**Kick-off: servo motor for feed and lifting axes**

Our machine-building customers drive feed screws, belts and short vertical axes from crowded frames. They need a flange-mounted AC servo motor with a built-in holding brake and absolute encoder. Plan for 12,000 a year at a works cost of at most 300 euros.

**Duty**
- 4 N m at stall, 3 N m at 4500 rpm, 12 N m peak, from a 400 V inverter with a 600 V link.
- Rotating inertia, brake included: at most 2 kg cm².
- Cogging: at most 2 % of stall torque.
- Belt pull of 500 N at the middle of the shaft end; bearings to last 20,000 h at 4500 rpm.
- With power off it holds 4 N m without play at the shaft. It releases on 24 V ±10 %.
- After power-up it knows its position over at least 3,500 turns.

**Machine interface**
- Flange 96 mm square, corners on a 120 mm circle; spigot 80 j6, 3 mm long; four M6 screws on a 100 mm circle, driven from behind.
- Shaft end 19 k6 by 40 mm, key 6 x 6 x 32, M6 centre thread.
- Customers' cables end in M23 plugs, one for power and brake, one for signals. Each must be able to leave forward, rearward or sideways.

**Room and mass**
- At most 300 mm behind the flange face and 100 mm above the shaft axis, without cables. The body stays within the flange square; connectors may overhang it sideways.
- At most 9.5 kg.

**Surroundings and service**
- IP64, no fan, -15 to 40 °C.
- A fitter must be able to change the encoder without drawing the rotor.

Show me the main alternatives, and state openly anything that needs a test or falls short.

**Design reasoning**

## What the numbers ask for

Rated power is 3 N m x 471 rad/s = 1.41 kW. The belt pull acts 20 mm ahead of the flange. With bearing centres 18.5 and 209 mm behind it, the front bearing carries 500 x 229 / 190.5 = 601 N and the rear one 101 N.

Torque grows with rotor diameter squared times length, and inertia with the fourth power. So the 2 kg cm² limit asks for a thin, long rotor, and the 300 mm limit says how long.

## Four choices that set the layout

| Question | Chosen | Alternative | Why it loses |
|---|---|---|---|
| Rotor | 35 mm over its band, 98 mm active | 45 mm, 59 mm active | Same torque, but core, magnets and end discs rise from 0.8 to 1.6 kg cm²; with a shorter shaft and the same brake that is about 2.2 |
| Stator body | Stack clamped between castings | Round stack shrunk into a long housing | Needs a long bored casting and a shrink fit, against the cost aim |
| Fixed bearing | Rear, beside the brake | Front | A rotor 60 K hotter than the body moves the brake face by 155 x 11.5e-6 x 60 = 0.11 mm, half the brake's gap |
| Brake | Permanent magnets, armature on a diaphragm | Springs and a splined disc | The spline has play at the shaft |

Behind the flange face come the drive-end shield (37.5 mm), stator (104), rear housing (58.5), bearing shield (34) and end cover (32): 266 mm.

The body is 96 mm square with a relief along each corner, so a key reaches the M6 screws from behind. Screws in the shoulders beside the reliefs hold the castings.

## Torque without a fan

Nine wound teeth face six poles across a 0.5 mm gap. At stall the gap carries 4 / (2π x 0.0177² x 0.098) = 21 kPa of shear.

Each coil has 108 turns and 2.25 ohm. Three in parallel give 0.75 ohm a phase. I estimate 42 V per 1000 rpm, or 189 V at 4500 rpm, well under the 400 V supply. At 6.3 A, √3 x 42 x 6.3 / 105 gives 4.4 N m before saturation. My estimates are 4.3 N m cold and 3.9 hot.

Nine teeth and six poles cog every 20 degrees. The rotor is therefore split into four packs, each with its own row of magnets, and the rows step by 5 degrees. All packs use one sheet, which has four key notches. The packs are also turned by whole poles, so the empty notches balance the key.

At 4500 rpm a 7.5 g magnet pulls outward with 0.0075 x 471² x 0.0157 = 26 N. On a seat of 300 mm² that is 0.09 MPa. The adhesive, good for several MPa when hot, holds that, and a 0.3 mm aramid band retains a magnet whose bond fails.

A 1.5 mm aluminium shell covers the stack and seals the sheets' edges. It is 0.6 mm shorter than the stack, so the tie screws clamp iron. Resin fills the 0.5 mm between them and conducts heat.

## Shaft and bearings

The front bearing is a 6204. With a rating of 12.7 kN, (12,700 / 601)³ million turns at 4500 rpm is about 35,000 h. Its outer ring slides, with 1 mm of room behind it, and a 90 N wave spring preloads both bearings. The rear 6203 is clamped in the bearing shield. Shims beside its inner ring set the brake gap.

Bending at the front bearing is 500 N x 38.5 mm = 19 N m, or 25 MPa on 20 mm. C45 is ample: tripled for the notch of press fit and shoulder, that is 75 MPa against about 250 in reversed bending, and 12 N m adds only 8 MPa of shear.

## A brake that holds cold and lifts hot

Twelve disc magnets pull a steel armature onto two pole faces. About 670 mm² of contact at an estimated 1.6 T gives 680 N. The diaphragm pulls back with an estimated 145 N. On a mean radius of 24 mm and at a friction of 0.35, 535 x 0.024 x 0.35 = 4.5 N m. Magnets at 120 °C pull about a fifth less, which leaves (544 - 145) x 0.024 x 0.35 = 3.4 N m. A lifting axis could drop on someone, so magnets and pole faces must grow until 4 N m holds hot and at the lowest friction tests show. The duct for the leads bars the way outward, so the faces must take room from the coil and the brake gets longer, at a cost in coil power, mass and inertia.

To release, a coil turns the magnets' flux aside across a 0.25 mm gap between the poles. Too much current would attract the armature again, and supply and temperature vary widely. The outer pole therefore ends there in a lip 2 mm thick, which saturates and widens the range of current over which the brake lifts.

The hub is aluminium, since steel would draw flux off the inner pole.

## Materials and processes at 12,000 a year

A die at, say, 60,000 euros spread over five years costs 1 euro a piece. Milling the rear housing would start from a 1.5 kg block. So the four castings come from dies, and machining is left to fits, joints, grooves, threads, connector seats and a few openings.

| Pieces | Material | Process | What it asks of the shape |
|---|---|---|---|
| Two shields, housing, cover | A380 | Die cast, turned, milled | Draft, cored shoulders, 0.7 mm stock on most machined faces |
| Shell | 6063-T6 | Extruded, sawn, faced | Constant section; lands on the stack centre it |
| Stator and rotor sheets | M400-50A, 0.5 mm | Stamped | One outline for active and end sheets |
| Slot liners | PET | Die cut, folded hot | Straight folds |
| End insulators | PPS-GF40 | Moulded | Flat parting face |
| Wiring board | FR4, four layers | Etched | A layer for each phase and the star point |
| Shaft | C45 | Turned, milled, ground | Steps fall from one collar |
| Brake poles | S235 | Turned, ground | Open faces for grinding |
| Armature | S235 | Blanked, ground | Flat |
| Hub | 7075-T6 | Turned | Press fit |
| Clamp ring | 11SMnPb30 | Turned, drilled | Round, with one notch |
| Magnet carrier; lead duct | PA6-GF30; PBT-GF30 V0 | Moulded | Open one way |
| Cover seal | FKM | Moulded | Follows its groove |

Encoder, connectors, bearings, magnets and brake coil are bought. The encoder is inductive and counts 4096 turns.

## Getting the leads past a turning armature

The phase leads rise from the wiring board straight into the power connector. The temperature sensor and brake pairs must pass the armature. They lie in a duct 1.5 mm outside it, which runs through a window in the bearing shield to a plug under the cover. No lead is threaded blind, and the shield comes off once the plug is pulled.

Both connectors swivel through 270 degrees.

## Building it, and opening it again

1. Weld the stack, fit shell and insulation, wind the coils, solder the board and impregnate.
2. Bond packs and magnets to the shaft, band the rotor and press on the brake hub.
3. Join rotor, brake and bearing shield on the bench, where a feeler can reach the brake gap.
4. Clamp the stator between drive-end shield and rear housing with four M5 x 185 screws, then fit the duct.
5. Bring the rotor in from behind on a guide sleeve that runs in the front bearing, before the magnets reach the iron.
6. Fit encoder, connectors and cover.

To change the encoder, remove the cover, unplug the cable, and take out three claws and the central screw. An M6 screw in the forcing thread then pushes the taper off. The rotor stays in place.

## Check against the brief

The model that follows has neither the larger brake nor the longer stack yet; both hold up its release.

| Target | Verdict |
|---|---|
| 4 N m stall | Missed in still air; to be tested at 40 °C without a fan; hot it needs about 6.5 A |
| 3 N m at 4500 rpm | To be tested; voltage suffices, but heat isn't shown: the copper loses 3 x 4.9² x 0.75 x 1.39 = 75 W, and the iron loss at 225 Hz must be worked out before the stack's length is set |
| 12 N m peak | To be tested; about 19 A cold and more when hot, so the inverter must suit |
| Inertia 2 kg cm² | Met: core, magnets and discs 0.8 + shaft 0.35 + armature 0.25 + hub, bearing rings and small parts 0.1 = 1.5 |
| Cogging 2 % | To be tested; estimate 0.06 N m, 1.5 % |
| Bearings 20,000 h | Met for fatigue, 35,000 h; grease life to be tested |
| Holding 4 N m | Missed hot, at 3.4 by estimate; to be tested; cold it falls short if friction drops below 0.31 |
| No play when held | Met by the riveted diaphragm and pressed hub, which at 120 °C still has 0.02 mm of interference and grips with about 20 N m |
| Release on 24 V ±10 %, -15 °C to hot | To be tested |
| 3,500 turns | Met, 4096 |
| Flange, screws, shaft end | Met: 96 mm square with corners on 120, four 7 mm holes on 100, shaft 19 k6 x 40 with key 6 x 6 x 32 and M6; the spigot is turned to j6, +0.012 and -0.007, since 0.002 mm more for the lathe would already miss it |
| M23 plugs, cable direction | Met within about 5 degrees: pointed straight at the other connector's side, back for power or forward for signals, a 28 mm plug would touch it and must be turned aside |
| 300 mm long, 100 mm high | Met, 266 and 88 |
| Body within the flange square | Met on nominal sizes only: the extruded shell is drawn at the full 96 mm and the castings behind it start within 0.03 mm of that, so shell, stack and castings must shrink by their tolerances; the two labels sit on the rear housing's sides, where the draft leaves room for their 0.15 mm; on the shell and the drive-end shield they would stand up to 0.2 mm proud |
| 9.5 kg | Met by estimate, 8.3 |
| IP64 | To be tested |
| Encoder change | Met |
| 300 euros | Not costed; castings from dies, one rotor sheet and bought units serve it, but all pieces and the assembly, with the larger brake and longer stack, must be priced before release |

Heat is the main weak spot. Stall loss when hot is 3 x 6.5² x 0.75 x 1.39 = 132 W, and the lifted brake adds 24² / (48 x 1.39) = 9 W. The four sides have 0.102 m², so an 80 K rise needs 17 W/m²K. Still air gives less, so the machine's flange must take part. The brief promises no such help, so the stack must grow into what the larger brake leaves of the free 34 mm; how far, with both inside 9.5 kg and 2 kg cm², has to be worked out. At 120 °C the body burns a hand, so the manual requires the machine to have a guard round it that lets air through. The PET liners limit the winding to about 130 °C, only 10 K above such a body; the drop through liners and resin has to be worked out too, and may allow less than 80 K.

The manual limits an outward pull on the shaft to the 90 N preload, since with more the rear bearing's play widens the brake gap. A lifting axis could then drop, so the larger brake must close and hold across that wider gap too.

design.py (build123d, millimetres) builds the pieces and their assembly, and ends with product, the parts list, where each made piece names the folder of its shop programs. Its other words: bodies: what moves as one, the first standing still; joins: how the copies of a body hold; joints: a tree, each at 0 in the pose drawn; after: joints that move first; holds_by: the pair that keeps a setting, or hand, or load; flexible: thin and springy; stops: copies that meet at the end of a range; cables: drawn only; order: each copy with the way it comes from, and how far; show: about six seconds of the product at work; stands: false if it is held, hung or bolted down; mounted: what a wall, door or bench holds; set: formed after fitting; bends: pressed aside as the other moves; yearly: how many are made in a year; spec: the ratings, loads, sizes and flows of such a product; drives: what moves each axis; tools: tool points with their payload; tolerances: datums, sizes and fits that matter, by piece. Part 1 of 3:

FILE: design.py
"""Flange-mounted AC servo motor, shaft height 48, with holding brake and absolute encoder: 4 N m stall, 4500 rpm."""

import functools
import math

from build123d import *


# Pieces on the motor's axis have z along it toward the rear and y up. A station (_AT) is a distance behind the flange face.

# Body
FRAME = 96
SHOULDER = 30  # half width of a side, between two corner reliefs
RELIEF_R = 6
EDGE_R = 2.5
SEAM = 0.5
STACK_AT = 37.5
HOUSING_AT = 141.5
SHIELD_AT = 200
COVER_AT = 234
LENGTH = 266
HOUSING_L = SHIELD_AT - HOUSING_AT
SHIELD_L = COVER_AT - SHIELD_AT
COVER_L = LENGTH - COVER_AT

# Die castings
DRAFT = 0.7
CORE_DRAFT = 1.3
PIN_DRAFT = 1.5
BLEND_R = 0.6  # in the castings' inside corners
STOCK = 0.7  # on faces that are machined
ROOM_R = 39  # the room inside is round at the corners and reaches out behind each side
BAY_REACH = 42.5
BAY_HALF = 15
BAY_R = 3
STACK_PILOT_D, COVER_PILOT_D = 82, 81  # centring rims and their bores
PILOT_PLAY = 0.01  # of the three rims that set the bearings to the stator and to each other
COVER_PLAY = 0.1
FINE_PLAY = 0.04  # where brake and encoder are centred
RIM_H = 2.6
PILOT_DEPTH = 3
LEAD_IN = 0.4
CORD = 1.5  # of the sealing rings
GROOVE_W = 2
GROOVE_DEPTH = 1.15
SEAL_OUT = 2.7  # from the room's wall to the middle of the groove
PIP_D, PIP_L = 0.8, 2.2  # keep the moulded seal in its groove
TIE_SPOT = (22.5, 42.5)
SHIELD_SPOT = (-24.5, 42.5)
COVER_SPOTS = [(42.5, -24.5), (-42.5, 24.5)]
SHOULDER_CORE = (-25.5, 41.5)  # cores that keep the shoulders' walls even
SHOULDER_CORE_END = 41
HOUSING_CORE = (-24.2, 36.3)
SHIELD_CORES = [(23.8, 38.1), (-23.8, -38.1)]
DOWEL_SPOT = (25.2, 37.3)  # a spring pin at each end clocks the stack and bites into it for the earth
DOWEL_D, DOWEL_L, DOWEL_WALL, DOWEL_SLOT = 3, 12, 0.6, 0.36  # ISO 8752
SCREW_RIB = 6.5  # keeps a connector's screw holes blind
CLEAR = {2.5: 2.9, 3: 3.4, 4: 4.5, 5: 5.5}  # clearance holes by thread
SINK_D = {3: 6.9, 4: 9.2}  # countersinks by thread
PITCH = {2.5: 0.45, 3: 0.5, 4: 0.7, 5: 0.8, 6: 1}

# Drive-end shield: IEC 60072 flange FF100
FLANGE_T = 10
FLANGE_CORNER_D = 120
FLANGE_PARTING = 6.5
FLANGE_DRAFT = 3
FLANGE_STOCK = 0.3
SPIGOT_D = 80
SPIGOT_LIMITS = [-0.007, 0.012]  # j6
SPIGOT_H = 3
MOUNT_PCD = 100
MOUNT_D = 7
MOUNT_SINK_D = 8.4
HEAD_FREE_R, HEAD_SEAT = 6.5, 7.3  # room for the heads of the mounting screws
RECESS_D = 73
RECESS_FLOOR = 3
FRONT_WEB = 5.8
FRONT_HUB_D = 54
FRONT_HUB_AT = 1
FRONT_HUB_END = 28.5
FRONT_LIP_D = 42
FRONT_RIB_END = 22
RIB_T = 3
TIE_THREAD_AT, TIE_THREAD = 17, 12

# Bearings: bore, outside, width, outside of the inner ring
FRONT_BEARING = (20, 47, 14, 28.6)  # 6204
REAR_BEARING = (17, 40, 12, 24.4)  # 6203
FRONT_BEARING_AT = 11.5
FRONT_FLOAT = 1
FRONT_SEAT_PLAY = 0.01  # H7, so that the outer ring slides
REAR_BEARING_AT = 203
REAR_BEARING_END = REAR_BEARING_AT + REAR_BEARING[2]
SHIM_D, SHIM_T = 24, 1  # DIN 988, one each side of the rear inner ring; their thicknesses are chosen to set the brake's gap
WAVE_OD, WAVE_ID, WAVE_T, WAVE_H, WAVE_FREE = 46.6, 39.2, 0.6, 2.2, 3.3  # behind the circlip
BORE_CLIP = dict(t=1.75, lug=6.4, b=4.4, hole=2.5, groove=49.5, slot=1.85, gap=7.3)  # DIN 472 47 x 1.75
SHAFT_CLIP = dict(t=1, lug=3.8, b=2.3, hole=1.7, wide=3.4, groove=16.2, slot=1.1, gap=3.3)  # DIN 471 17 x 1
BORE_CLIP_AT = FRONT_BEARING_AT - WAVE_H - BORE_CLIP["t"]
BORE_CLIP_TURN = 44
BEARING_SEAL_D = 38

# Rear housing
TIE_NOTCH = (13.5, 37.7, 8.5)  # where it begins along the side, its floor, its length
TIE_L = 185
WASHER_ID, WASHER_OD, WASHER_T = 5.3, 9, 1  # ISO 7092 M5, under the heads of tie screws and shield screws
FLOOR_T = 5.5
BAY_END = 46  # behind this the bays narrow, to pass the notches
BAY_NARROW = 4
REAR_PILOT_D = 74
SHIELD_SCREW_L, SHIELD_THREAD = 35, 14
EARTH_X = -37.5
EARTH_BOSS_W = 8
EARTH_Z = 26
EARTH_THREAD = 9
EARTH_RELIEF = 2.5  # the boss ends so far ahead of the floor, clear of the brake's flange
LOCK_ID, LOCK_OD, LOCK_T = 4.6, 7, 1.2  # DIN 7980 M4

# Bearing shield
SHIELD_NOTCH = (19.3, 37.7, 12)
SHIELD_WEB = 4.5
REAR_RIM_ID = 70
REAR_RING_R = 38.75  # middle of the O-ring 76 x 1.5
REAR_HUB_D = 48
REAR_HUB_END = 16.8
REAR_LIP_D = 35
CLAMP_R = 25.5
CLAMP_START = 30
CLAMP_BOSS_D = 7
CLAMP_THREAD = 9
COVER_THREAD_AT, COVER_THREAD = 16, 11

# End cover
EAR_T = 10
COVER_HALF = 35.8
COVER_WALL = 3
COVER_DRAFT = 1
COVER_EDGE_R = 1.2
CROWN_R = 270
COVER_SEAT, COVER_SEAT_D = 7.5, 8

# Stator: the stack is clamped between the castings; a thin shell is bonded over it and seals the sheets' edges
SHELL_T = 1.5
SHELL_PLAY = 0.5  # a side; takes up the profile's tolerance, and is filled with heat-conducting resin
LAND_W, LAND_H, LAND_RAMP = 20, 0.4, 3  # a land on each side of the stack centres the shell, whose wall can spring there
SHELL_END_PLAY = 0.3  # so that the tie screws clamp the stack
SHELL_L = HOUSING_AT - STACK_AT - 2 * SHELL_END_PLAY
STACK_INSET = SHELL_T + SHELL_PLAY
WELD_X, WELD_W, WELD_DEPTH = -18, 5, 1.2  # a notch down each side of the stack takes a weld seam
CONTACT_L, CONTACT_W, CONTACT_T, CONTACT_FREE = 14, 4, 0.25, 2.5  # a bowed spring in the lowest notch earths the shell
SHEET = 0.5
END_SHEETS = round(PILOT_DEPTH / SHEET)
CORE_AT = STACK_AT + PILOT_DEPTH
CORE_END = HOUSING_AT - PILOT_DEPTH
CORE_L = CORE_END - CORE_AT
SHEETS = round(CORE_L / SHEET)
TEETH = 9
FIRST_TOOTH = 90
BORE_D = 36
TOOTH_W = 8
SHOE_BACK = 21
SHOE_TIP = 1
SLOT_FLOOR = 34.5
SLOT_MOUTH = 3
SLOT_R = 0.6
LINER_T = 0.25
LINER_OVER = 3
LINER_LIP = SHOE_BACK + 0.3
CREEPAGE = 2.5  # least from winding to iron, round any edge of the insulation
COIL_FROM, COIL_TO = LINER_LIP + CREEPAGE, SLOT_FLOOR - 0.4
INSULATOR_D = 76
INSULATOR_T = 3
INSULATOR_H = 11
CHEEK_T = 1.8
CHEEK_W = (7.6, 16)  # inner, outer
PEG_D = 1.6
PEG_H = 2.5
PEG_R = SLOT_FLOOR + 1.2
WIRE_D = 0.5
TURNS, COIL_OHMS = 108, 2.25
NEEDLE_LANE = 3  # between two coils
TAIL_R = 31.5
BOARD_OD, BOARD_ID, BOARD_T = 76, 42, 1.6
BOARD_AT = CORE_END + INSULATOR_H
TAIL_HOLE, PHASE_HOLE, PEG_HOLE = 0.8, 1.8, 2
PHASE_R = 24
PHASE_ANGLES = (90, 110, 130)
SENSOR_R, SENSOR_ANGLE, SENSOR_L = 27, 70, 12
SENSOR_AT = CORE_END - SENSOR_L + 1
SENSOR_D, SENSOR_HOLE = 2.2, 3.2
SENSOR_SLEEVE_END = 154.5  # second insulation of the sensor and its leads, until they are past all that is live

# Shaft: end 19 k6 x 40 to IEC 60072, keyway to DIN 6885, centre hole to DIN 332 M6
SHAFT_D = 19
SHAFT_LIMITS, SHAFT_FIT = (0.002, 0.015), 0.01  # k6, and the oversize within it to which the end is ground
SHAFT_END_L = 40
KEY_W, KEY_L, KEY_DEPTH, KEY_AT = 6, 32, 3.5, -20
CENTRE_SINK_D, CENTRE_BORE_D, CENTRE_BORE_L, CENTRE_THREAD = 9.6, 6.4, 5, 16
BEARING_FIT = 0.01  # k5
COLLAR_D = 25
CORE_SEAT_D = 21
CORE_PLAY = 0.06  # filled by the retaining compound
CORE_KEY_W, CORE_KEY_L, CORE_KEY_DEPTH = 3, 96, 1.8
CORE_KEY_AT = (CORE_AT + CORE_END) / 2
CORE_KEY_FLOOR = (CORE_SEAT_D - CORE_PLAY) / 2 - CORE_KEY_DEPTH
NECK_D = 20.5
HUB_SEAT_D = 18
HUB_FIT = 0.07  # H7/z6, so that the aluminium hub still grips when hot
SHAFT_REAR = 219
TAPER_D, TAPER_L = 9.25, 11  # encoder taper 1:10
ENCODER_THREAD_END = 194

# Rotor: four like packs, each with a row of magnets and turned a quarter of a cogging period from the last
POLES = 6
ROTOR_CORE_D = 28.3
MAGNET_T = 3
MAGNET_ARC = 50
MAGNET_ROWS = 4
MAGNET_GLUE, MAGNET_END_PLAY = 0.05, 0.3
PACK_L, PACK_SHEETS = CORE_L / MAGNET_ROWS, SHEETS // MAGNET_ROWS
MAGNET_L = PACK_L - MAGNET_END_PLAY
SKEW = 360 / math.lcm(TEETH, POLES) / MAGNET_ROWS
PACK_STEPS = (2, 0, 3, 1)  # whole poles by which the packs are turned as well: one sheet has a key notch for each, and the empty notches balance the key
ROW_TURNS = [(row - (MAGNET_ROWS - 1) / 2) * SKEW for row in range(MAGNET_ROWS)]
PACK_TURNS = [turn + step * 360 / POLES for turn, step in zip(ROW_TURNS, PACK_STEPS)]
KEY_NOTCH_W, KEY_NOTCH_R, KEY_NOTCH_CORNER = 3.05, 11.95, 0.25
NIB_W, NIB_H, NIB_R = 2.35, 1.2, 0.3  # space the magnets
BAND_T = 0.3
DISC_T = 1.5
MAGNET_ID = ROTOR_CORE_D + 2 * MAGNET_GLUE
MAGNET_OD = MAGNET_ID + 2 * MAGNET_T

# Brake
BRAKE_D = 61
POLE_FACE_AT = 173.5
BRAKE_GAP = 0.2
BRAKE_FLANGE_D, BRAKE_FLANGE_T, BRAKE_PILOT_H = 68, 6, 2
BRAKE_SCREW_R = 30
INNER_POLE_ID, INNER_POLE_OD = 28, 40
POLE_FACE_ID, POLE_RELIEF = 33, 1  # the face is narrower than the pole, so that the flux crowds and pulls harder
POLE_EDGE = 0.1  # edges of the pole faces are only just broken
OUTER_POLE_ID, OUTER_POLE_BACK = 55.5, 4
BYPASS_GAP = 0.25  # the coil drives the magnets' flux across it
THROAT_T, THROAT_STEP_D = 2, 44  # the thin lip at that gap saturates, so that the brake lifts over a wide range of current
DISC_MAGNET_D, DISC_MAGNET_T, DISC_MAGNET_R, DISC_MAGNET_STEP = 10, 3, 26, 25  # in four groups of three
POLE_HOLE_R = 25  # between the groups lie three screws and the coil's leads
CARRIER_D, CARRIER_T, CARRIER_PLAY = 64, 2.7, 0.2
LINING_T, GLUE_PLAY = 2, 0.2
BRAKE_LEAD_D, BRAKE_LEAD_SLOT = 4, 5
SLEEVE_T, SLEEVE_FIT = 0.5, 0.2
ARMATURE_D, ARMATURE_T = 59, 2.7
DIAPHRAGM_OD, DIAPHRAGM_ID, DIAPHRAGM_T = 39, 23, 0.6
RIVET_D, RIVET_R, RIVET_HEAD_D, RIVET_HEAD_H = 2.5, 15, 4.4, 1.5
RIVET_HOLE, RIVET_FREE_D, RIVET_SINK = 2.6, 5, 1.6
HUB_D, HUB_FLANGE_D, HUB_FLANGE_T = 22.5, 39, 2
ARMATURE_BORE = HUB_D + 0.3
POLE_L = SHIELD_AT - POLE_FACE_AT
OUTER_POLE_L = POLE_L - BRAKE_FLANGE_T - DISC_MAGNET_T
COIL_FLOOR = OUTER_POLE_L - OUTER_POLE_BACK
THROAT_D = INNER_POLE_OD + 2 * BYPASS_GAP
THROAT_FLOOR = OUTER_POLE_L - THROAT_T
BRAKE_COIL_L = COIL_FLOOR - LINING_T - GLUE_PLAY
ARMATURE_AT = POLE_FACE_AT - ARMATURE_T
DIAPHRAGM_AT = ARMATURE_AT - BRAKE_GAP - DIAPHRAGM_T
HUB_AT = DIAPHRAGM_AT - HUB_FLANGE_T
HUB_END = REAR_BEARING_AT - SHIM_T
HUB_L = HUB_END - HUB_AT
SHAFT_CLIP_AT = REAR_BEARING_END + SHIM_T

# Lead duct: takes the brake's and the sensor's pair past the armature and through the bearing shield, to a socket under the cover
DUCT_AT, DUCT_L, DUCT_Y = 163, 61, 31
DUCT_W, DUCT_H, DUCT_WALL, DUCT_FLOOR = 13, 4.6, 1.2, 1
DUCT_TAB_X, DUCT_TAB_R, DUCT_TAB_T = 11, 3, 2
DUCT_LUG_R, DUCT_LUG_L = 4, 7.5  # in the rear housing
DUCT_LUG_END = DUCT_AT - HOUSING_AT
DUCT_LIP, COMB_T = 0.6, 1.2
BRAKE_WIRE_D, SENSOR_WIRE_D, LINK_PITCH = 1.3, 1, 2.3
LINK_LANES = [(k - 1.5) * LINK_PITCH for k in range(4)]
LINK_SOCKET_L, LINK_NOSE, LINK_BODY = 9, (8.8, 2.2, 6), (10, 3.4, 5)
LINK_SOCKET_AT = DUCT_AT + DUCT_L - COMB_T - LINK_SOCKET_L
LINK_Y = DUCT_Y + (DUCT_H + DUCT_FLOOR) / 2
BRAKE_FLAT_Y = BRAKE_D / 2  # on carrier and flange, under the duct
WINDOW_W, WINDOW_FROM, WINDOW_TO, WINDOW_R = 14.5, 26.5, 36.2, 2  # in the bearing shield
RIM_GAP = (17, 8)  # its rim is left out there
RING_NOTCH_Y = 28.5

# Clamp ring and encoder
RING_D, RING_T = 72, 7
RING_GAP = 0.2  # under the ring, so that its nose bears on the bearing
RING_LIP_D, RING_RELIEF = 69.2, 0.5  # a claw bridges from this lip to the encoder's flange
RING_NOSE_D = REAR_BEARING[1] - FINE_PLAY
RING_AT = SHIELD_AT + REAR_HUB_END + RING_GAP
RING_NOSE = RING_AT - REAR_BEARING_END
RING_FREE_D = 10.5  # lets the heads past the rim
ENCODER_D, ENCODER_FLANGE_T, ENCODER_L = 58, 2, 26
ENCODER_NECK_D, ENCODER_NECK_L = 53, 6
ENCODER_SHAFT_D = 14
ENCODER_AT = RING_AT + RING_T - ENCODER_FLANGE_T
ENCODER_SCREW_L, ENCODER_SCREW_AT = 45, 242
FORCING_THREAD, FORCING_BORE = 8, 6.2  # an M6 screw in place of the central one forces the taper out
SOCKET_SPOT, SOCKET_SIZE, PLUG_H = (8, 17), (14, 6, 3), 10
CLAW_R, CLAW_L, CLAW_W, CLAW_T = 32.5, 10.4, 10, 3
CLAW_OFFSET, CLAW_CORNER = 0.4, 2

# Connectors: angled M23 receptacles; z is the swivel's axis and the barrel points along +x
POWER_SPOT = (-10, 156)  # across, station
SIGNAL_SPOT = (14, 218.5)
POWER_HEADING, SIGNAL_HEADING = 152, 182
SWIVEL = 270
SEAT_Y, SEAT_W = 47.4, 27  # milled flat on the drafted top
WIRE_WAY_D = 12
LEAD_SLEEVE_T, LEAD_SLEEVE_L = 0.8, 7
BASE_W, BASE_LUG_T, BASE_H, COLLAR_H = 26, 5.5, 10.5, 13.3
BASE_SCREWS = 21
BASE_THREAD = 5.2
BASE_RING_R = 11.25
ELBOW_D, ELBOW_BORE = 25, 16
SWIVEL_D, SWIVEL_NECK_D = 21, 18
SLEEVE_Z, SLEEVE_H, SWIVEL_RING_Z = 3, 4.5, 9.5
LUG_ARC, LUG_H = 20, 2
BARREL_D, BARREL_Z, BARREL_L = 26, 26.5, 21
PASSAGE_FROM = -3
MITRE_SEAL, MITRE_CORD, MITRE_GROOVE = (14.8, 10.35, 6.3, 2), 1, (1.3, 0.78)  # half axes, straight back and corner of the seal's path; width and depth
FACET_DEPTH, BACK_FLAT = 0.8, 0.25
HOOD_FALL, HOOD_FIELD, HOOD_FIELD_X = 0.9, (5, 7, 0.5), 12
HOOD_TOP, HOOD_LIP, HOOD_FLAT_W, HOOD_SCREW_X = 40.5, 36.5, 11, -7.5
NOSE_D, NOSE_END = 23, 39  # thread M23 x 1
INSERT_D, INSERT_FROM, INSERT_TO = 20, 15, 29
PIN_FROM, PIN_TO = 13, 37.5
POWER_PIN_D, POWER_PIN_R = 2, 5.2
POWER_PIN_FROM, CHAMBER_D, CHAMBER_L = 18, 3.3, 7  # each crimp barrel lies deep in a chamber of its own
POWER_CONTACTS = ("U", "V", "earth", "brake +", "brake -", "W")  # pins 1 to 6
CLIP_W, CLIP_T, CLIP_L = 2.4, 0.4, 4  # from the earth pin to the hood
SIGNAL_PIN_D, SIGNAL_PIN_RINGS = 1, ((6.5, 11), (3.2, 5), (0, 1))  # radius and count
CAP_D, CAP_L, CAP_RIM_D, CAP_RIM_L, CAP_RIBS = 25.4, 22, 28, 4.5, 32

# Labels, left blank
LABEL_T, LABEL_CORNER = 0.15, 1.5
RATING_LABEL = (39, 28)
WARNING_D = 20
LABEL_AT = 172  # their middle, on the rear housing's sides, where the draft keeps them within the flange square

ON_BASE = (Align.CENTER, Align.CENTER, Align.MIN)


def slope(angle):
    return math.tan(math.radians(angle))


def polar(r, angle):
    return (r * math.cos(math.radians(angle)), r * math.sin(math.radians(angle)))


def circle_of(r, count, start=0):
    return [polar(r, start + 360 * k / count) for k in range(count)]


def turned(spot, angle):
    c, s = polar(1, angle)
    return (spot[0] * c - spot[1] * s, spot[0] * s + spot[1] * c)


def fourfold(spot):
    return [turned(spot, 90 * k) for k in range(4)]


def at_height(spots, z):
    return [(x, y, z) for x, y in spots]


def base_screw_spots(x, y):
    return [(x + u, y + v) for u, v in fourfold((BASE_SCREWS / 2, BASE_SCREWS / 2))]


MOUNT_SPOTS = circle_of(MOUNT_PCD / 2, 4, 45)
CLAMP_SPOTS = circle_of(CLAMP_R, 3, CLAMP_START)
CLAW_SPOTS = circle_of(CLAW_R, 3)
BRAKE_SPOTS = circle_of(BRAKE_SCREW_R, 4, 45)
SENSOR_SPOT = polar(SENSOR_R, SENSOR_ANGLE)
BRAKE_LEAD_SPOT, *POLE_SCREW_SPOTS = circle_of(POLE_HOLE_R, 4, 90)
DISC_MAGNET_SPOTS = [spot for side in (-1, 0, 1) for spot in circle_of(DISC_MAGNET_R, 4, 45 + side * DISC_MAGNET_STEP)]
DUCT_SPOT = (DUCT_TAB_X, DUCT_Y)
HUB_RIVETS = circle_of(RIVET_R, 3)
ARMATURE_RIVETS = circle_of(RIVET_R, 3, 60)
TOOTH_ANGLES = [FIRST_TOOTH + 360 * k / TEETH for k in range(TEETH)]
HALF_PITCH = 180 / TEETH
TAIL_SPOTS = [polar(TAIL_R, tooth + side * HALF_PITCH / 2) for tooth in TOOTH_ANGLES for side in (-1, 1)]
PHASE_SPOTS = [polar(PHASE_R, angle) for angle in PHASE_ANGLES]
PEG_SPOTS = circle_of(PEG_R, 3, FIRST_TOOTH)
FIRST_PIN = 270
POWER_PINS = circle_of(POWER_PIN_R, 6, FIRST_PIN)
EARTH_PIN_ANGLE = FIRST_PIN + 60 * POWER_CONTACTS.index("earth")
KEY_NOTCH = [(CORE_SEAT_D / 2 - 1, -KEY_NOTCH_W / 2), (KEY_NOTCH_R, -KEY_NOTCH_W / 2), (KEY_NOTCH_R, KEY_NOTCH_W / 2), (CORE_SEAT_D / 2 - 1, KEY_NOTCH_W / 2)]
KEY_NOTCHES = [[(*turned(corner, 90 - turn), KEY_NOTCH_CORNER) for corner in KEY_NOTCH] for turn in PACK_TURNS]
MAGNET_PLACES = [(row, turn + (360 * k + 180) / POLES) for row, turn in enumerate(ROW_TURNS) for k in range(POLES)]  # north and south in turn, north first in every row
SIGNAL_PINS = [spot for r, count in SIGNAL_PIN_RINGS for spot in circle_of(r, count, 90)]
MOUTH_TIP = (BORE_D / 2 + SHOE_TIP, SLOT_MOUTH / 2)
FLANK = [turned((x, -TOOTH_W / 2), HALF_PITCH) for x in (SHOE_BACK, SLOT_FLOOR)]
SLOT_SIDE = [(BORE_D / 2 - 2, SLOT_MOUTH / 2, SLOT_R / 2), (*MOUTH_TIP, SLOT_R / 2), (*FLANK[0], SLOT_R / 2), (*FLANK[1], SLOT_R)]
SLOT_CORNERS = [*[(x, -y, r) for x, y, r in SLOT_SIDE], (SLOT_FLOOR / polar(1, HALF_PITCH)[0], 0, SLOT_R), *SLOT_SIDE[::-1]]  # a slot along +x


# Sketches and tools that several pieces share


def rounded(corners, z=0):
    """A polygon of corners (x, y, radius) at height z."""
    with BuildSketch(Plane.XY.offset(z)) as flat:
        Polygon(*[corner[:2] for corner in corners], align=None)
        for x, y, r in corners:
            if r:
                fillet(flat.vertices().sort_by_distance((x, y, 0))[0], r)
    return flat.sketch


def body_corners(inset=0):
    """The square with relieved corners that all sections share."""
    side, shoulder = FRAME / 2 - inset, SHOULDER - inset
    quarter = (((side, shoulder), EDGE_R - inset), ((shoulder, shoulder), RELIEF_R + inset), ((shoulder, side), EDGE_R - inset))
    return [(*turned(spot, 90 * k), r) for k in range(4) for spot, r in quarter]


def stack_corners():
    """The same inside the shell, with a land and a notch in each side."""
    side, corners, land = FRAME / 2 - STACK_INSET, body_corners(STACK_INSET), LAND_W / 2
    edge = [(land + LAND_RAMP, side, 0), (land, side + LAND_H, 0), (-land, side + LAND_H, 0), (-land - LAND_RAMP, side, 0),
            *[(WELD_X + u * WELD_W / 2, side - deep, SLOT_R / 2) for u, deep in ((1, 0), (1, WELD_DEPTH), (-1, WELD_DEPTH), (-1, 0))]]
    return [corner for k in range(4) for corner in (*corners[3 * k : 3 * k + 3], *[(*turned((x, y), 90 * k), r) for x, y, r in edge])]


def body_outline(z=0, inset=0):
    return rounded(body_corners(inset), z)


def room_outline(z=0, grow=0, narrow=0, root=BAY_R + 1):
    """The room in a casting: a circle with a bay behind each side; narrow comes off the tie screws' side of it."""
    with BuildSketch(Plane.XY.offset(z)) as flat:
        Circle(ROOM_R + grow)
        with PolarLocations(0, 4):
            with Locations((-narrow / 2, BAY_REACH - BAY_HALF / 2)):
                RectangleRounded(2 * (BAY_HALF + grow) - narrow, BAY_HALF + 2 * grow, BAY_R + grow)
        roots = [v for v in flat.vertices() if abs(math.hypot(v.X, v.Y) - ROOM_R - grow) < 0.001]
        fillet(roots, root - grow)
    return flat.sketch


def spun(section):
    """A solid of revolution about z, from corners (radius, z) or (radius, z, fillet)."""
    with BuildPart() as solid:
        with BuildSketch(Plane.XZ):
            add(rounded([(*corner, 0)[:3] for corner in counterclockwise(section)]))
        revolve(axis=Axis.Z)
    return solid.part


def counterclockwise(corners):
    area = sum(a[0] * b[1] - b[0] * a[1] for a, b in zip(corners, [*corners[1:], corners[0]]))
    return list(corners) if area > 0 else list(corners)[::-1]


def drafted(sketch, amount, angle):
    """The sketch drawn out along z by amount, its sides leaning in by angle."""
    way = (0, 0, math.copysign(1, amount))
    with BuildPart() as solid:
        extrude(sketch, amount=abs(amount), dir=way)
        sides = [face for face in solid.faces() if abs(face.normal_at().Z) < 0.5]
        draft(sides, Plane(sketch.faces()[0].center(), z_dir=way), angle)
    return solid.part


def inside_corners(solid, low, high, reach=FRAME):
    """The sharp hollow edges between two heights, within reach of the axis."""
    normals = {}
    for face in solid.faces():
        for edge in face.edges():
            middle = edge @ 0.5
            if low - 0.01 < middle.Z < high + 0.01 and math.hypot(middle.X, middle.Y) < reach:
                normals.setdefault(edge, []).append(face.normal_at(middle))
    return [edge for edge, pair in normals.items() if pair[0].dot(pair[-1]) < 0.9 and solid.is_inside(edge @ 0.5 + (pair[0] - pair[-1]) * 0.05)]


def core_pin(d, mouth, tip, angle=PIN_DRAFT):
    """A tapered core pin on the axis, d across at its mouth."""
    return spun([(0, mouth), (d / 2, mouth), (d / 2 - abs(tip - mouth) * slope(angle), tip), (0, tip)])


def blind_depth(d, depth):
    """To the point of the drill, which goes three pitches further than the tap."""
    return depth + 3 * PITCH[d] + (d - PITCH[d]) / 2 * slope(20)


def tapped(d, mouth, depth):
    """A blind tapped hole from z = mouth; depth is signed."""
    way, core = math.copysign(1, depth), (d - PITCH[d]) / 2
    end, tip = mouth + depth, mouth + way * blind_depth(d, abs(depth))
    return spun([(0, mouth), (d / 2, mouth), (d / 2, end), (core, end), (core, tip - way * core * slope(20)), (0, tip)])


def dowel_hole(mouth, way):
    r, end = DOWEL_D / 2, mouth + way * (DOWEL_L / 2 + 0.5)
    return spun([(0, mouth), (r, mouth), (r, end), (0, end + way * r * slope(20))])


def rim_cut(d, face, way, play=PILOT_PLAY):
    """What the lathe takes off a joint face, leaving a rim of diameter d that stands toward way."""
    r, top, out = (d - play) / 2, face + way * RIM_H, face + way * (RIM_H + 2)
    return spun([(FRAME, face), (r, face), (r, top - way * LEAD_IN), (r - LEAD_IN, top), (r - 4, top), (r - 4, out), (FRAME, out)])


def pilot_cut(d, face, depth):
    """What the lathe takes off a rear face with a centring bore."""
    r = d / 2
    return spun([(0, face - depth), (r, face - depth), (r, face - LEAD_IN), (r + LEAD_IN, face), (FRAME, face), (FRAME, face + 2), (0, face + 2)])


def seal_groove(z):
    with BuildSketch(Plane.XY.offset(z)) as flat:
        add(room_outline(grow=SEAL_OUT + GROOVE_W / 2))
        add(room_outline(grow=SEAL_OUT - GROOVE_W / 2), mode=Mode.SUBTRACT)
    return flat.sketch


def screw_notch(start, floor, z):
    """A notch in a shoulder, open to the side, the relief and the rear; start is signed like the screw's place."""
    far = math.copysign(FRAME / 2 - 8, start)
    return rounded(counterclockwise([(start, floor, 2.5), (far, floor, 0), (far, FRAME / 2 + 4, 0), (start, FRAME / 2 + 4, 0)]), z)


def screw_rib(x, z):
    with BuildSketch(Plane.XY.offset(z)) as flat:
        with Locations((x, ROOM_R - 1)):
            RectangleRounded(SCREW_RIB, SCREW_RIB + 1, 2, align=(Align.CENTER, Align.MIN))
    return flat.sketch


def cast_body(length):
    """The drafted outside of a middle casting, with its stock and the chamfer of the seam at its rear end."""
    with BuildPart() as solid:
        add(drafted(body_outline(-STOCK), length + 2 * STOCK, DRAFT))
        chamfer(solid.faces().sort_by(Axis.Z)[-1].edges(), STOCK + SEAM)
    return solid.part


def rear_core_fingers():
    """Where the rear housing's rear core reaches past the floor: to the lug for the duct, and over the earth boss."""
    floor = HOUSING_L - FLOOR_T
    with BuildPart() as solid:
        add(core_pin(REAR_PILOT_D - STOCK - 2 * (FLOOR_T + STOCK) * slope(1), floor, DUCT_LUG_END, 1))
        with Locations((DUCT_TAB_X - DUCT_LUG_R - 1, DUCT_Y - DUCT_LUG_R - 3)):
            Box(ROOM_R / 2, ROOM_R / 2, floor, align=Align.MIN, mode=Mode.INTERSECT)
        add(core_pin(BRAKE_FLANGE_D + 3, floor, floor - EARTH_RELIEF, 3))
    return solid.part


def connector_seat(x, z):
    """The milled seat, wire way and four tapped holes for a connector, on the top of a casting."""
    with BuildPart() as cut:
        with BuildSketch(Plane((x, SEAT_Y, z), x_dir=(1, 0, 0), z_dir=(0, 1, 0))):
            RectangleRounded(SEAT_W, SEAT_W, 2.5)
        extrude(amount=2)
        with Locations(Plane((x, SEAT_Y, z), x_dir=(1, 0, 0), z_dir=(0, -1, 0))):
            Cylinder(WIRE_WAY_D / 2, SEAT_Y - SHOULDER, align=ON_BASE)
            with Locations(*base_screw_spots(0, 0)):
                add(tapped(2.5, 0, BASE_THREAD))
    return cut.part


# Castings: each as it leaves the die, then as machined


@functools.cache
def cast_front_shield():
    joint, hub = STACK_AT + STOCK, FRONT_HUB_D / 2
    with BuildSketch(Plane.XY.offset(FLANGE_PARTING)) as flange:
        Rectangle(FRAME, FRAME)
        Circle(FLANGE_CORNER_D / 2, mode=Mode.INTERSECT)
        fillet(flange.vertices(), EDGE_R)
    with BuildPart() as part:
        add(drafted(flange.sketch, -FLANGE_PARTING - FLANGE_STOCK, FLANGE_DRAFT))
        add(drafted(flange.sketch, FLANGE_T - FLANGE_PARTING, DRAFT))
        add(drafted(body_outline(FLANGE_T, (FLANGE_T - FLANGE_PARTING) * slope(DRAFT)), joint - FLANGE_T, DRAFT))
        with Locations(*MOUNT_SPOTS):
            add(core_pin(2 * HEAD_FREE_R + 0.7, joint, HEAD_SEAT, DRAFT), mode=Mode.SUBTRACT)
            add(core_pin(MOUNT_D - 0.9, FLANGE_PARTING, -FLANGE_STOCK, -2), mode=Mode.SUBTRACT)
            add(core_pin(MOUNT_D - 0.9, FLANGE_PARTING, HEAD_SEAT, -2), mode=Mode.SUBTRACT)
        add(core_pin(SPIGOT_D + 2 * STOCK, -FLANGE_STOCK, -SPIGOT_H - STOCK, 3))
        add(core_pin(STACK_PILOT_D + 2 * STOCK, joint, joint + RIM_H, 3))
        add(drafted(room_outline(joint + RIM_H, 0.6), FRONT_WEB - joint - RIM_H, 0.9), mode=Mode.SUBTRACT)
        fillet(part.faces().filter_by(Plane.XY).filter_by_position(Axis.Z, FRONT_WEB - 0.01, FRONT_WEB + 0.01).edges(), 0.8)
        add(spun([(0, FRONT_WEB - 1), (hub + 1.2, FRONT_WEB - 1), (hub, FRONT_HUB_END), (0, FRONT_HUB_END)]))
        with BuildSketch(Plane.XY.offset(FRONT_WEB - 1)):  # ribs from the hub to the sides
            with PolarLocations((hub + BAY_REACH) / 2, 4):
                Rectangle(BAY_REACH - hub + 3, RIB_T + 1)
        extrude(amount=FRONT_RIB_END - FRONT_WEB + 1, taper=2)
        fillet(inside_corners(part.part, FRONT_WEB, FRONT_HUB_END, BAY_REACH + 0.5), BLEND_R)
        front, nose = -SPIGOT_H - STOCK, FRONT_HUB_AT - STOCK
        add(spun([(0, front), (RECESS_D / 2 + 0.2, front), (RECESS_D / 2 - 0.3, RECESS_FLOOR, 3), (hub + 0.3, RECESS_FLOOR, 2), (hub, nose), (0, nose)]), mode=Mode.SUBTRACT)
        seat, lip = FRONT_BEARING[1] / 2 - 0.3, FRONT_BEARING_AT + FRONT_BEARING[2] + FRONT_FLOAT - 0.4
        add(spun([(0, nose), (seat, nose), (seat - 0.8, lip), (FRONT_LIP_D / 2, lip), (FRONT_LIP_D / 2 - 0.2, FRONT_HUB_END), (0, FRONT_HUB_END)]), mode=Mode.SUBTRACT)
        with Locations(*fourfold(SHIELD_SPOT)):
            add(core_pin(6.6, joint, 4), mode=Mode.SUBTRACT)
        with Locations(*fourfold(TIE_SPOT)):
            add(core_pin(6.6, joint, TIE_THREAD_AT), mode=Mode.SUBTRACT)
            add(core_pin(4.1, TIE_THREAD_AT, 4, 1), mode=Mode.SUBTRACT)
    return part.part


def make_front_shield():
    spigot, seat = SPIGOT_D / 2, (FRONT_BEARING[1] + FRONT_SEAT_PLAY) / 2
    lip, groove = FRONT_BEARING_AT + FRONT_BEARING[2] + FRONT_FLOAT, BORE_CLIP["groove"] / 2
    with BuildPart() as part:
        add(cast_front_shield())
        add(spun([(FRAME, 0), (spigot, 0), (spigot, LEAD_IN - SPIGOT_H), (spigot - LEAD_IN, -SPIGOT_H), (spigot - 6, -SPIGOT_H), (spigot - 6, -6), (FRAME, -6)]), mode=Mode.SUBTRACT)
        add(spun([(0, -1), (seat + 5, -1), (seat + 5, FRONT_HUB_AT), (seat + LEAD_IN, FRONT_HUB_AT), (seat, FRONT_HUB_AT + LEAD_IN), (seat, lip), (0, lip)]), mode=Mode.SUBTRACT)
        with Locations((0, 0, BORE_CLIP_AT)):
            Cylinder(groove, BORE_CLIP["slot"], align=ON_BASE, mode=Mode.SUBTRACT)
        add(rim_cut(STACK_PILOT_D, STACK_AT, 1), mode=Mode.SUBTRACT)
        with Locations(*MOUNT_SPOTS):
            add(spun([(0, 0), (MOUNT_SINK_D / 2, 0), (MOUNT_D / 2, (MOUNT_SINK_D - MOUNT_D) / 2), (MOUNT_D / 2, HEAD_SEAT), (0, HEAD_SEAT)]), mode=Mode.SUBTRACT)
        with Locations(*fourfold(TIE_SPOT)):
            add(tapped(5, TIE_THREAD_AT, -TIE_THREAD), mode=Mode.SUBTRACT)
        with Locations(DOWEL_SPOT):
            add(dowel_hole(STACK_AT, -1), mode=Mode.SUBTRACT)
    return part.part


@functools.cache
def cast_rear_housing():
    mouth, end, floor = -STOCK - RIM_H, HOUSING_L + STOCK, HOUSING_L - FLOOR_T
    seat = HOUSING_L - TIE_NOTCH[2]
    with BuildPart() as part:
        add(cast_body(HOUSING_L))
        add(core_pin(STACK_PILOT_D + 2 * STOCK, -STOCK, mouth, 3))
        add(drafted(room_outline(mouth), BAY_END - mouth, CORE_DRAFT), mode=Mode.SUBTRACT)
        add(drafted(room_outline(BAY_END, (mouth - BAY_END) * slope(CORE_DRAFT), narrow=BAY_NARROW, root=1), floor - BAY_END, CORE_DRAFT), mode=Mode.SUBTRACT)
        add(core_pin(REAR_PILOT_D - STOCK, end, floor, 1), mode=Mode.SUBTRACT)
        with BuildSketch(Plane.XY.offset(floor)):  # boss for the earth screw
            with Locations((EARTH_X - 1.6, 0)):
                SlotOverall(EARTH_BOSS_W + 4, EARTH_BOSS_W + 1)
        extrude(amount=EARTH_Z - floor, taper=1)
        add(drafted(screw_rib(POWER_SPOT[0] + BASE_SCREWS / 2, floor), 1 - floor, 1))
        left, right, low = DUCT_TAB_X - DUCT_LUG_R, DUCT_TAB_X + DUCT_LUG_R, DUCT_Y - DUCT_LUG_R
        lug = [(left, low, DUCT_LUG_R - 0.5), (right - 1, low, DUCT_LUG_R), (right + 4, ROOM_R - 3, 0), (right + 4, BAY_REACH + 1, 0),
               (DUCT_TAB_X + 1, BAY_REACH + 1, 0), (DUCT_TAB_X + 1, ROOM_R - 1.5, 2), (left, DUCT_Y + 2, DUCT_LUG_R - 1)]
        add(drafted(rounded(lug, floor), DUCT_LUG_END - DUCT_LUG_L - floor, 1))  # lug for the lead duct
        add(rear_core_fingers(), mode=Mode.SUBTRACT)
        for k in range(4):
            add(drafted(screw_notch(*TIE_NOTCH[:2], seat).rotate(Axis.Z, 90 * k), end - seat, -CORE_DRAFT), mode=Mode.SUBTRACT)
        with Locations(*fourfold(TIE_SPOT)):
            add(core_pin(CLEAR[5], seat, -STOCK, -1), mode=Mode.SUBTRACT)
        with Locations(*fourfold(SHOULDER_CORE)):
            add(core_pin(5.8, -STOCK, SHOULDER_CORE_END, 1), mode=Mode.SUBTRACT)
        with Locations(*fourfold(SHIELD_SPOT)):
            add(core_pin(4, end, SHOULDER_CORE_END, 1), mode=Mode.SUBTRACT)
        with Locations(*fourfold(HOUSING_CORE)):
            add(core_pin(4.8, end, SHOULDER_CORE_END + 1, 1), mode=Mode.SUBTRACT)
    return part.part


def make_rear_housing():
    with BuildPart() as part:
        add(cast_rear_housing())
        add(rim_cut(STACK_PILOT_D, 0, -1), mode=Mode.SUBTRACT)
        add(pilot_cut(REAR_PILOT_D, HOUSING_L, PILOT_DEPTH), mode=Mode.SUBTRACT)
        with Locations((*DUCT_SPOT, DUCT_LUG_END)):
            Hole(3 / 2, DUCT_LUG_L)
        with Locations(*fourfold(SHIELD_SPOT)):
            add(tapped(5, HOUSING_L, -SHIELD_THREAD), mode=Mode.SUBTRACT)
        with Locations((EARTH_X, 0)):
            add(tapped(4, EARTH_Z, EARTH_THREAD), mode=Mode.SUBTRACT)
        with Locations(DOWEL_SPOT):
            add(dowel_hole(0, 1), mode=Mode.SUBTRACT)
        add(connector_seat(POWER_SPOT[0], POWER_SPOT[1] - HOUSING_AT), mode=Mode.SUBTRACT)
    return part.part


@functools.cache
def cast_bearing_shield():
    end, seat, hub_end = SHIELD_L + STOCK, SHIELD_L - SHIELD_NOTCH[2], REAR_HUB_END + STOCK
    with BuildPart() as part:
        add(cast_body(SHIELD_L))
        outside, inside = REAR_PILOT_D / 2 + STOCK, REAR_RIM_ID / 2 - STOCK
        add(spun([(inside, -STOCK), (outside, -STOCK), (outside - 0.2, -STOCK - RIM_H), (inside + 0.2, -STOCK - RIM_H)]))
        add(drafted(room_outline(end, 0.6), SHIELD_WEB - end, CORE_DRAFT), mode=Mode.SUBTRACT)
        fillet(part.faces().filter_by(Plane.XY).filter_by_position(Axis.Z, SHIELD_WEB - 0.01, SHIELD_WEB + 0.01).edges(), 1)
        add(drafted(screw_rib(SIGNAL_SPOT[0] - BASE_SCREWS / 2, SHIELD_WEB - 1), SHIELD_L - PILOT_DEPTH - SHIELD_WEB + 1, 1))
        add(core_pin(REAR_HUB_D, hub_end, SHIELD_WEB, -2))
        with Locations(*CLAMP_SPOTS):
            add(core_pin(CLAMP_BOSS_D, hub_end, SHIELD_WEB, -2))
        fillet(inside_corners(part.part, SHIELD_WEB, hub_end, CLAMP_R + CLAMP_BOSS_D), BLEND_R)
        bore, lip = REAR_BEARING[1] / 2 - 0.3, REAR_BEARING_AT - SHIELD_AT + 0.4
        add(spun([(0, hub_end), (bore, hub_end), (bore - 0.6, lip), (REAR_LIP_D / 2 - 0.4, lip), (REAR_LIP_D / 2 - 0.7, -STOCK), (0, -STOCK)]), mode=Mode.SUBTRACT)
        for k in range(4):
            add(drafted(screw_notch(-SHIELD_NOTCH[0], SHIELD_NOTCH[1], seat).rotate(Axis.Z, 90 * k), end - seat, -CORE_DRAFT), mode=Mode.SUBTRACT)
        with Locations(*fourfold(SHIELD_SPOT)):
            add(core_pin(CLEAR[5], seat, -STOCK, -PIN_DRAFT), mode=Mode.SUBTRACT)
        with Locations(*SHIELD_CORES):
            add(core_pin(4.6, -STOCK, SHIELD_L / 2, 1), mode=Mode.SUBTRACT)
            add(core_pin(4.4, end, SHIELD_L / 2, 1), mode=Mode.SUBTRACT)
        with Locations(*COVER_SPOTS):
            add(core_pin(6.2, end, COVER_THREAD_AT), mode=Mode.SUBTRACT)
            add(core_pin(3.1, COVER_THREAD_AT, COVER_THREAD_AT - COVER_THREAD, 1), mode=Mode.SUBTRACT)
    return part.part

def make_bearing_shield():
    seat, lip, shoulder = REAR_BEARING[1] / 2, REAR_LIP_D / 2, REAR_BEARING_AT - SHIELD_AT
    with BuildPart() as part:
        add(cast_bearing_shield())
        add(rim_cut(REAR_PILOT_D, 0, -1), mode=Mode.SUBTRACT)
        add(pilot_cut(COVER_PILOT_D, SHIELD_L, PILOT_DEPTH), mode=Mode.SUBTRACT)
        add(spun([(0, -5), (REAR_RIM_ID / 2, -5), (REAR_RIM_ID / 2, 0), (lip + LEAD_IN, 0), (lip, LEAD_IN), (lip, shoulder), (seat, shoulder), (seat, REAR_HUB_END - LEAD_IN),
                  (seat + LEAD_IN, REAR_HUB_END), (CLAMP_R + 5, REAR_HUB_END), (CLAMP_R + 5, REAR_HUB_END + 2), (0, REAR_HUB_END + 2)]), mode=Mode.SUBTRACT)
        with BuildSketch():
            Circle(REAR_RING_R + GROOVE_W / 2)
            Circle(REAR_RING_R - GROOVE_W / 2, mode=Mode.SUBTRACT)
        extrude(amount=GROOVE_DEPTH, mode=Mode.SUBTRACT)
        with BuildSketch():
            with Locations(*BRAKE_SPOTS):
                Circle(CLEAR[4] / 2)
            with Locations((0, (WINDOW_FROM + WINDOW_TO) / 2)):
                RectangleRounded(WINDOW_W, WINDOW_TO - WINDOW_FROM, WINDOW_R)
        extrude(amount=SHIELD_WEB, mode=Mode.SUBTRACT)
        with BuildSketch():
            with Locations((0, REAR_RIM_ID / 2 + 1)):
                SlotOverall(*RIM_GAP)
        extrude(amount=-RIM_H, mode=Mode.SUBTRACT)
        with Locations(*CLAMP_SPOTS):
            add(tapped(4, REAR_HUB_END, -CLAMP_THREAD), mode=Mode.SUBTRACT)
        with Locations(*COVER_SPOTS):
            add(tapped(4, COVER_THREAD_AT, -COVER_THREAD), mode=Mode.SUBTRACT)
        add(connector_seat(SIGNAL_SPOT[0], SIGNAL_SPOT[1] - SHIELD_AT), mode=Mode.SUBTRACT)
    return part.part


def crown(under=0):
    """All that lies within the cover's arched back, or that far under it."""
    with BuildPart() as solid:
        with BuildSketch(Plane.YZ):
            with Locations((0, COVER_L - CROWN_R)):
                Circle(CROWN_R - under)
        extrude(amount=FRAME, both=True)
    return solid.part


@functools.cache
def cast_end_cover():
    mouth, step = -STOCK - RIM_H, EAR_T - COVER_WALL
    with BuildSketch(Plane.XY.offset(step)) as narrow:  # the room behind the ears
        add(room_outline(grow=(mouth - step) * slope(CORE_DRAFT)))
        Rectangle(2 * (COVER_HALF - COVER_WALL), FRAME, mode=Mode.INTERSECT)
    with BuildPart() as hollow:
        add(drafted(narrow.sketch, COVER_L - step, CORE_DRAFT))
        add(crown(COVER_WALL), mode=Mode.INTERSECT)
    with BuildPart() as part:
        add(drafted(body_outline(-STOCK), COVER_L + 2 * STOCK, COVER_DRAFT))
        for side in (-1, 1):
            corners = [(side * x, y, 0) for x, y in ((COVER_HALF, -FRAME), (FRAME, -FRAME), (FRAME, FRAME), (COVER_HALF, FRAME))]
            add(drafted(rounded(counterclockwise(corners), EAR_T), COVER_L, -COVER_DRAFT), mode=Mode.SUBTRACT)
        add(crown(), mode=Mode.INTERSECT)
        fillet(part.faces().filter_by(GeomType.CYLINDER).sort_by(SortBy.AREA)[-1].edges(), COVER_EDGE_R)
        fillet(inside_corners(part.part, EAR_T, EAR_T), BLEND_R)
        add(core_pin(COVER_PILOT_D + 2 * STOCK, -STOCK, mouth, 3))
        add(drafted(room_outline(mouth), step - mouth, CORE_DRAFT), mode=Mode.SUBTRACT)
        add(hollow.part, mode=Mode.SUBTRACT)
        for x, y in COVER_SPOTS:
            with BuildSketch(Plane.XY.offset(COVER_SEAT)):
                with Locations((x + math.copysign(COVER_SEAT_D, x), y + math.copysign(COVER_SEAT_D, y))):
                    RectangleRounded(3 * COVER_SEAT_D, 3 * COVER_SEAT_D, COVER_SEAT_D / 2)
            extrude(amount=EAR_T - COVER_SEAT, mode=Mode.SUBTRACT)
        with Locations(*COVER_SPOTS):
            add(core_pin(CLEAR[4], COVER_SEAT, -STOCK, -2), mode=Mode.SUBTRACT)
        with Locations(*[(u * SHIELD_SPOT[0], v * SHIELD_SPOT[1]) for u in (-1, 1) for v in (-1, 1)]):
            add(core_pin(6, -STOCK, COVER_L - 2 * COVER_WALL - 1), mode=Mode.SUBTRACT)
        with Locations(*[(x, -y) for x, y in COVER_SPOTS]):
            add(core_pin(6, -STOCK, step), mode=Mode.SUBTRACT)
        fillet(inside_corners(part.part, EAR_T + 2, COVER_L), BLEND_R)
    return part.part


def make_end_cover():
    with BuildPart() as part:
        add(cast_end_cover())
        add(rim_cut(COVER_PILOT_D, 0, -1, COVER_PLAY), mode=Mode.SUBTRACT)
        extrude(seal_groove(0), amount=GROOVE_DEPTH, mode=Mode.SUBTRACT)
    return part.part


def make_housing_seal():
    """Moulded to the shape of the cover's groove, in which its pips hold it."""
    with BuildPart() as part:
        path = room_outline(grow=SEAL_OUT).faces()[0].outer_wire()
        with BuildSketch(Plane(path @ 0, z_dir=path % 0)):
            Circle(CORD / 2)
        sweep(path=path)
        for reach, start in ((BAY_REACH, 0), (ROOM_R, 45)):
            with PolarLocations(reach + SEAL_OUT, 4, start):
                Cylinder(PIP_D / 2, PIP_L, rotation=(0, 90, 0))
    return part.part


# Stator


def make_stator_shell():
    with BuildPart() as part:
        extrude(body_outline(), amount=SHELL_L)
        extrude(body_outline(inset=SHELL_T), amount=SHELL_L, mode=Mode.SUBTRACT)
        chamfer(part.faces().filter_by(Plane.XY).edges(), SEAM)
    return part.part


def make_shell_contact():
    """As it is pressed flat between the notch's floor, at y = 0, and the shell."""
    crown, half = WELD_DEPTH + SHELL_PLAY + 0.02, CONTACT_L / 2
    with BuildPart() as part:
        with BuildSketch(Plane.YZ):
            with BuildLine():
                ThreePointArc((0, -half), (crown - CONTACT_T, 0), (0, half))
                Line((0, half), (CONTACT_T, half))
                ThreePointArc((CONTACT_T, half), (crown, 0), (CONTACT_T, -half))
                Line((CONTACT_T, -half), (0, -half))
            make_face()
        extrude(amount=CONTACT_W / 2, both=True)
    return part.part


def slots():
    with BuildSketch() as flat:
        with PolarLocations(0, TEETH, FIRST_TOOTH + HALF_PITCH):
            add(rounded(SLOT_CORNERS))
    return flat.sketch


def lamination(*openings):
    with BuildPart() as part:
        with BuildSketch():
            add(rounded(stack_corners()))
            with Locations(*fourfold(TIE_SPOT)):
                Circle(CLEAR[5] / 2, mode=Mode.SUBTRACT)
            with Locations(DOWEL_SPOT):
                Circle(DOWEL_D / 2, mode=Mode.SUBTRACT)
            for opening in openings:
                add(opening, mode=Mode.SUBTRACT)
        extrude(amount=SHEET)
    return part.part


def make_stator_lamination():
    return lamination(Circle(BORE_D / 2), slots())


def make_end_lamination():
    return lamination(Circle(STACK_PILOT_D / 2))


def make_slot_liner():
    """Film folded to the flanks and floor of a slot along +x; it stands out at both ends."""
    lip = turned((LINER_LIP, -TOOTH_W / 2), HALF_PITCH)
    with BuildPart() as part:
        with BuildSketch(Plane.XY.offset(-LINER_OVER)):
            add(rounded([(lip[0], -lip[1], 0), *SLOT_CORNERS[3:6], (*lip, 0)]))
            inner = [turned((x, -TOOTH_W / 2 - LINER_T), HALF_PITCH) for x in (LINER_LIP, SLOT_FLOOR - LINER_T)]
            bend, peak = SLOT_R - LINER_T, (SLOT_FLOOR - LINER_T) / polar(1, HALF_PITCH)[0]
            side = [(lip[0] - 1, lip[1], 0), (*lip, 0), (*inner[0], 0), (*inner[1], bend)]
            add(rounded([*[(x, -y, r) for x, y, r in side], (peak, 0, bend), *side[::-1]]), mode=Mode.SUBTRACT)
        extrude(amount=CORE_L + 2 * LINER_OVER)
    return part.part


def make_end_insulator():
    """Lies on an end of the teeth; its cheeks hold the coil heads, and its pegs locate the wiring board."""
    with BuildPart() as part:
        with BuildSketch():
            Circle(INSULATOR_D / 2)
            Circle(BORE_D / 2 + 0.5, mode=Mode.SUBTRACT)
            add(slots(), mode=Mode.SUBTRACT)
        extrude(amount=INSULATOR_T)
        with BuildSketch(Plane.XY.offset(INSULATOR_T)):
            with PolarLocations(SLOT_FLOOR + 0.3 + CHEEK_T / 2, TEETH, FIRST_TOOTH):
                Rectangle(CHEEK_T, CHEEK_W[1])
            with PolarLocations(COIL_FROM - 0.2 - CHEEK_T / 2, TEETH, FIRST_TOOTH):
                Rectangle(CHEEK_T, CHEEK_W[0])
        extrude(amount=INSULATOR_H - INSULATOR_T, taper=1)
        with Locations(*PEG_SPOTS):
            add(core_pin(PEG_D, INSULATOR_H, INSULATOR_H + PEG_H, 2))
    return part.part


def make_coil():
    """The turns round a tooth along +x, with their two tails."""
    inside, span = TOOTH_W / 2 + LINER_T, CORE_L + 2 * INSULATOR_T
    with BuildPart() as part:
        for x in (COIL_FROM, COIL_TO):
            build = x * slope(HALF_PITCH) - NEEDLE_LANE / 2 / polar(1, HALF_PITCH)[0] - inside
            with BuildSketch(Plane.YZ.offset(x)):
                with Locations((0, CORE_L / 2)):
                    RectangleRounded(2 * (inside + build), span + 2 * build, build + 1)
        loft(ruled=True)
        with Locations((SLOT_FLOOR, 0, CORE_L / 2)):
            Box(SLOT_FLOOR, 2 * inside, span, mode=Mode.SUBTRACT)
        with Locations(*[(*polar(TAIL_R, side * HALF_PITCH / 2), CORE_L) for side in (-1, 1)]):
            Cylinder(WIRE_D / 2, INSULATOR_H + BOARD_T + 1, align=ON_BASE)
    return part.part


def make_wiring_board():
    with BuildPart() as part:
        with BuildSketch():
            Circle(BOARD_OD / 2)
            Circle(BOARD_ID / 2, mode=Mode.SUBTRACT)
            for spots, d in ((TAIL_SPOTS, TAIL_HOLE), (PHASE_SPOTS, PHASE_HOLE), (PEG_SPOTS, PEG_HOLE), ([SENSOR_SPOT], SENSOR_HOLE)):
                with Locations(*spots):
                    Circle(d / 2, mode=Mode.SUBTRACT)
        extrude(amount=BOARD_T)
    return part.part


def make_temperature_sensor():
    with BuildPart() as part:
        Cylinder(SENSOR_D / 2, SENSOR_L, align=ON_BASE)
        fillet(part.edges().filter_by(GeomType.CIRCLE), 0.6)
    return part.part


def make_sensor_sleeve():
    """Closed in front of the sensor."""
    length = SENSOR_SLEEVE_END - SENSOR_AT
    return spun([(0, -1), (NEEDLE_LANE / 2, -1, 0.6), (NEEDLE_LANE / 2, length), (SENSOR_D / 2, length), (SENSOR_D / 2, 0), (0, 0)])


# Rotor


def shaft_outline():
    """Corners (radius, station) of the shaft's outside: the ground front seats, the turned middle, the ground rear seats."""
    end, front, rear = (SHAFT_D + SHAFT_FIT) / 2, (FRONT_BEARING[0] + BEARING_FIT) / 2, (REAR_BEARING[0] + BEARING_FIT) / 2
    collar, seat, neck, hub = COLLAR_D / 2, (CORE_SEAT_D - CORE_PLAY) / 2, NECK_D / 2, (HUB_SEAT_D + HUB_FIT) / 2
    shoulder, core, core_end = FRONT_BEARING_AT + FRONT_BEARING[2], CORE_AT - DISC_T, CORE_END + DISC_T + 1
    return ([(end - 1, -SHAFT_END_L), (end, 1 - SHAFT_END_L), (end, 0), (front - 0.2, 0), (front, 0.5), (front, shoulder)],
            [(collar, shoulder), (collar, core), (seat, core), (seat, core_end), (neck, core_end + 1.5), (neck, HUB_AT)],
            [(hub, HUB_AT), (hub, HUB_END - 2.5), (rear, HUB_END - 0.5), (rear, SHAFT_REAR - 0.5), (rear - 0.5, SHAFT_REAR)])


def make_shaft():
    nose, bore = -SHAFT_END_L, CENTRE_BORE_D / 2
    front_seats, middle, rear_seats = shaft_outline()
    with BuildPart() as part:
        add(spun([(0, nose), *front_seats, *middle, *rear_seats, (0, SHAFT_REAR)]))
        with BuildSketch(Plane.XY.offset(SHAFT_CLIP_AT + SHAFT_CLIP["t"] - SHAFT_CLIP["slot"])):
            Circle(REAR_BEARING[0])
            Circle(SHAFT_CLIP["groove"] / 2, mode=Mode.SUBTRACT)
        extrude(amount=SHAFT_CLIP["slot"], mode=Mode.SUBTRACT)
        add(spun([(0, nose), (CENTRE_SINK_D / 2, nose), (bore, nose + (CENTRE_SINK_D / 2 - bore) / slope(30)), (bore, nose + CENTRE_BORE_L), (0, nose + CENTRE_BORE_L + bore * slope(20))]), mode=Mode.SUBTRACT)
        add(tapped(6, nose, CENTRE_THREAD), mode=Mode.SUBTRACT)
        add(encoder_taper(SHAFT_REAR, TAPER_L + 1), mode=Mode.SUBTRACT)
        add(tapped(5, SHAFT_REAR, ENCODER_THREAD_END - SHAFT_REAR), mode=Mode.SUBTRACT)
        for floor, station, length, width in ((SHAFT_D / 2 - KEY_DEPTH, KEY_AT, KEY_L, KEY_W), (CORE_KEY_FLOOR, CORE_KEY_AT, CORE_KEY_L, CORE_KEY_W)):
            with BuildSketch(Plane((0, floor, station), x_dir=(0, 0, 1), z_dir=(0, 1, 0))):
                SlotOverall(length, width)
            extrude(amount=width, mode=Mode.SUBTRACT)
    return part.part


def encoder_taper(mouth, length):
    return spun([(0, mouth), (TAPER_D / 2, mouth), (TAPER_D / 2 - length / 20, mouth - length), (0, mouth - length)])


def make_rotor_lamination():
    with BuildPart() as part:
        with BuildSketch():
            Circle(ROTOR_CORE_D / 2)
            with PolarLocations(ROTOR_CORE_D / 2, POLES):
                RectangleRounded(2 * NIB_H, NIB_W, NIB_R)
            Circle(CORE_SEAT_D / 2, mode=Mode.SUBTRACT)
            for notch in KEY_NOTCHES:
                add(rounded(notch), mode=Mode.SUBTRACT)
        extrude(amount=SHEET)
    return part.part


def ring(outside, inside, height):
    with BuildPart() as part:
        with BuildSketch():
            Circle(outside / 2)
            Circle(inside / 2, mode=Mode.SUBTRACT)
        extrude(amount=height)
    return part.part
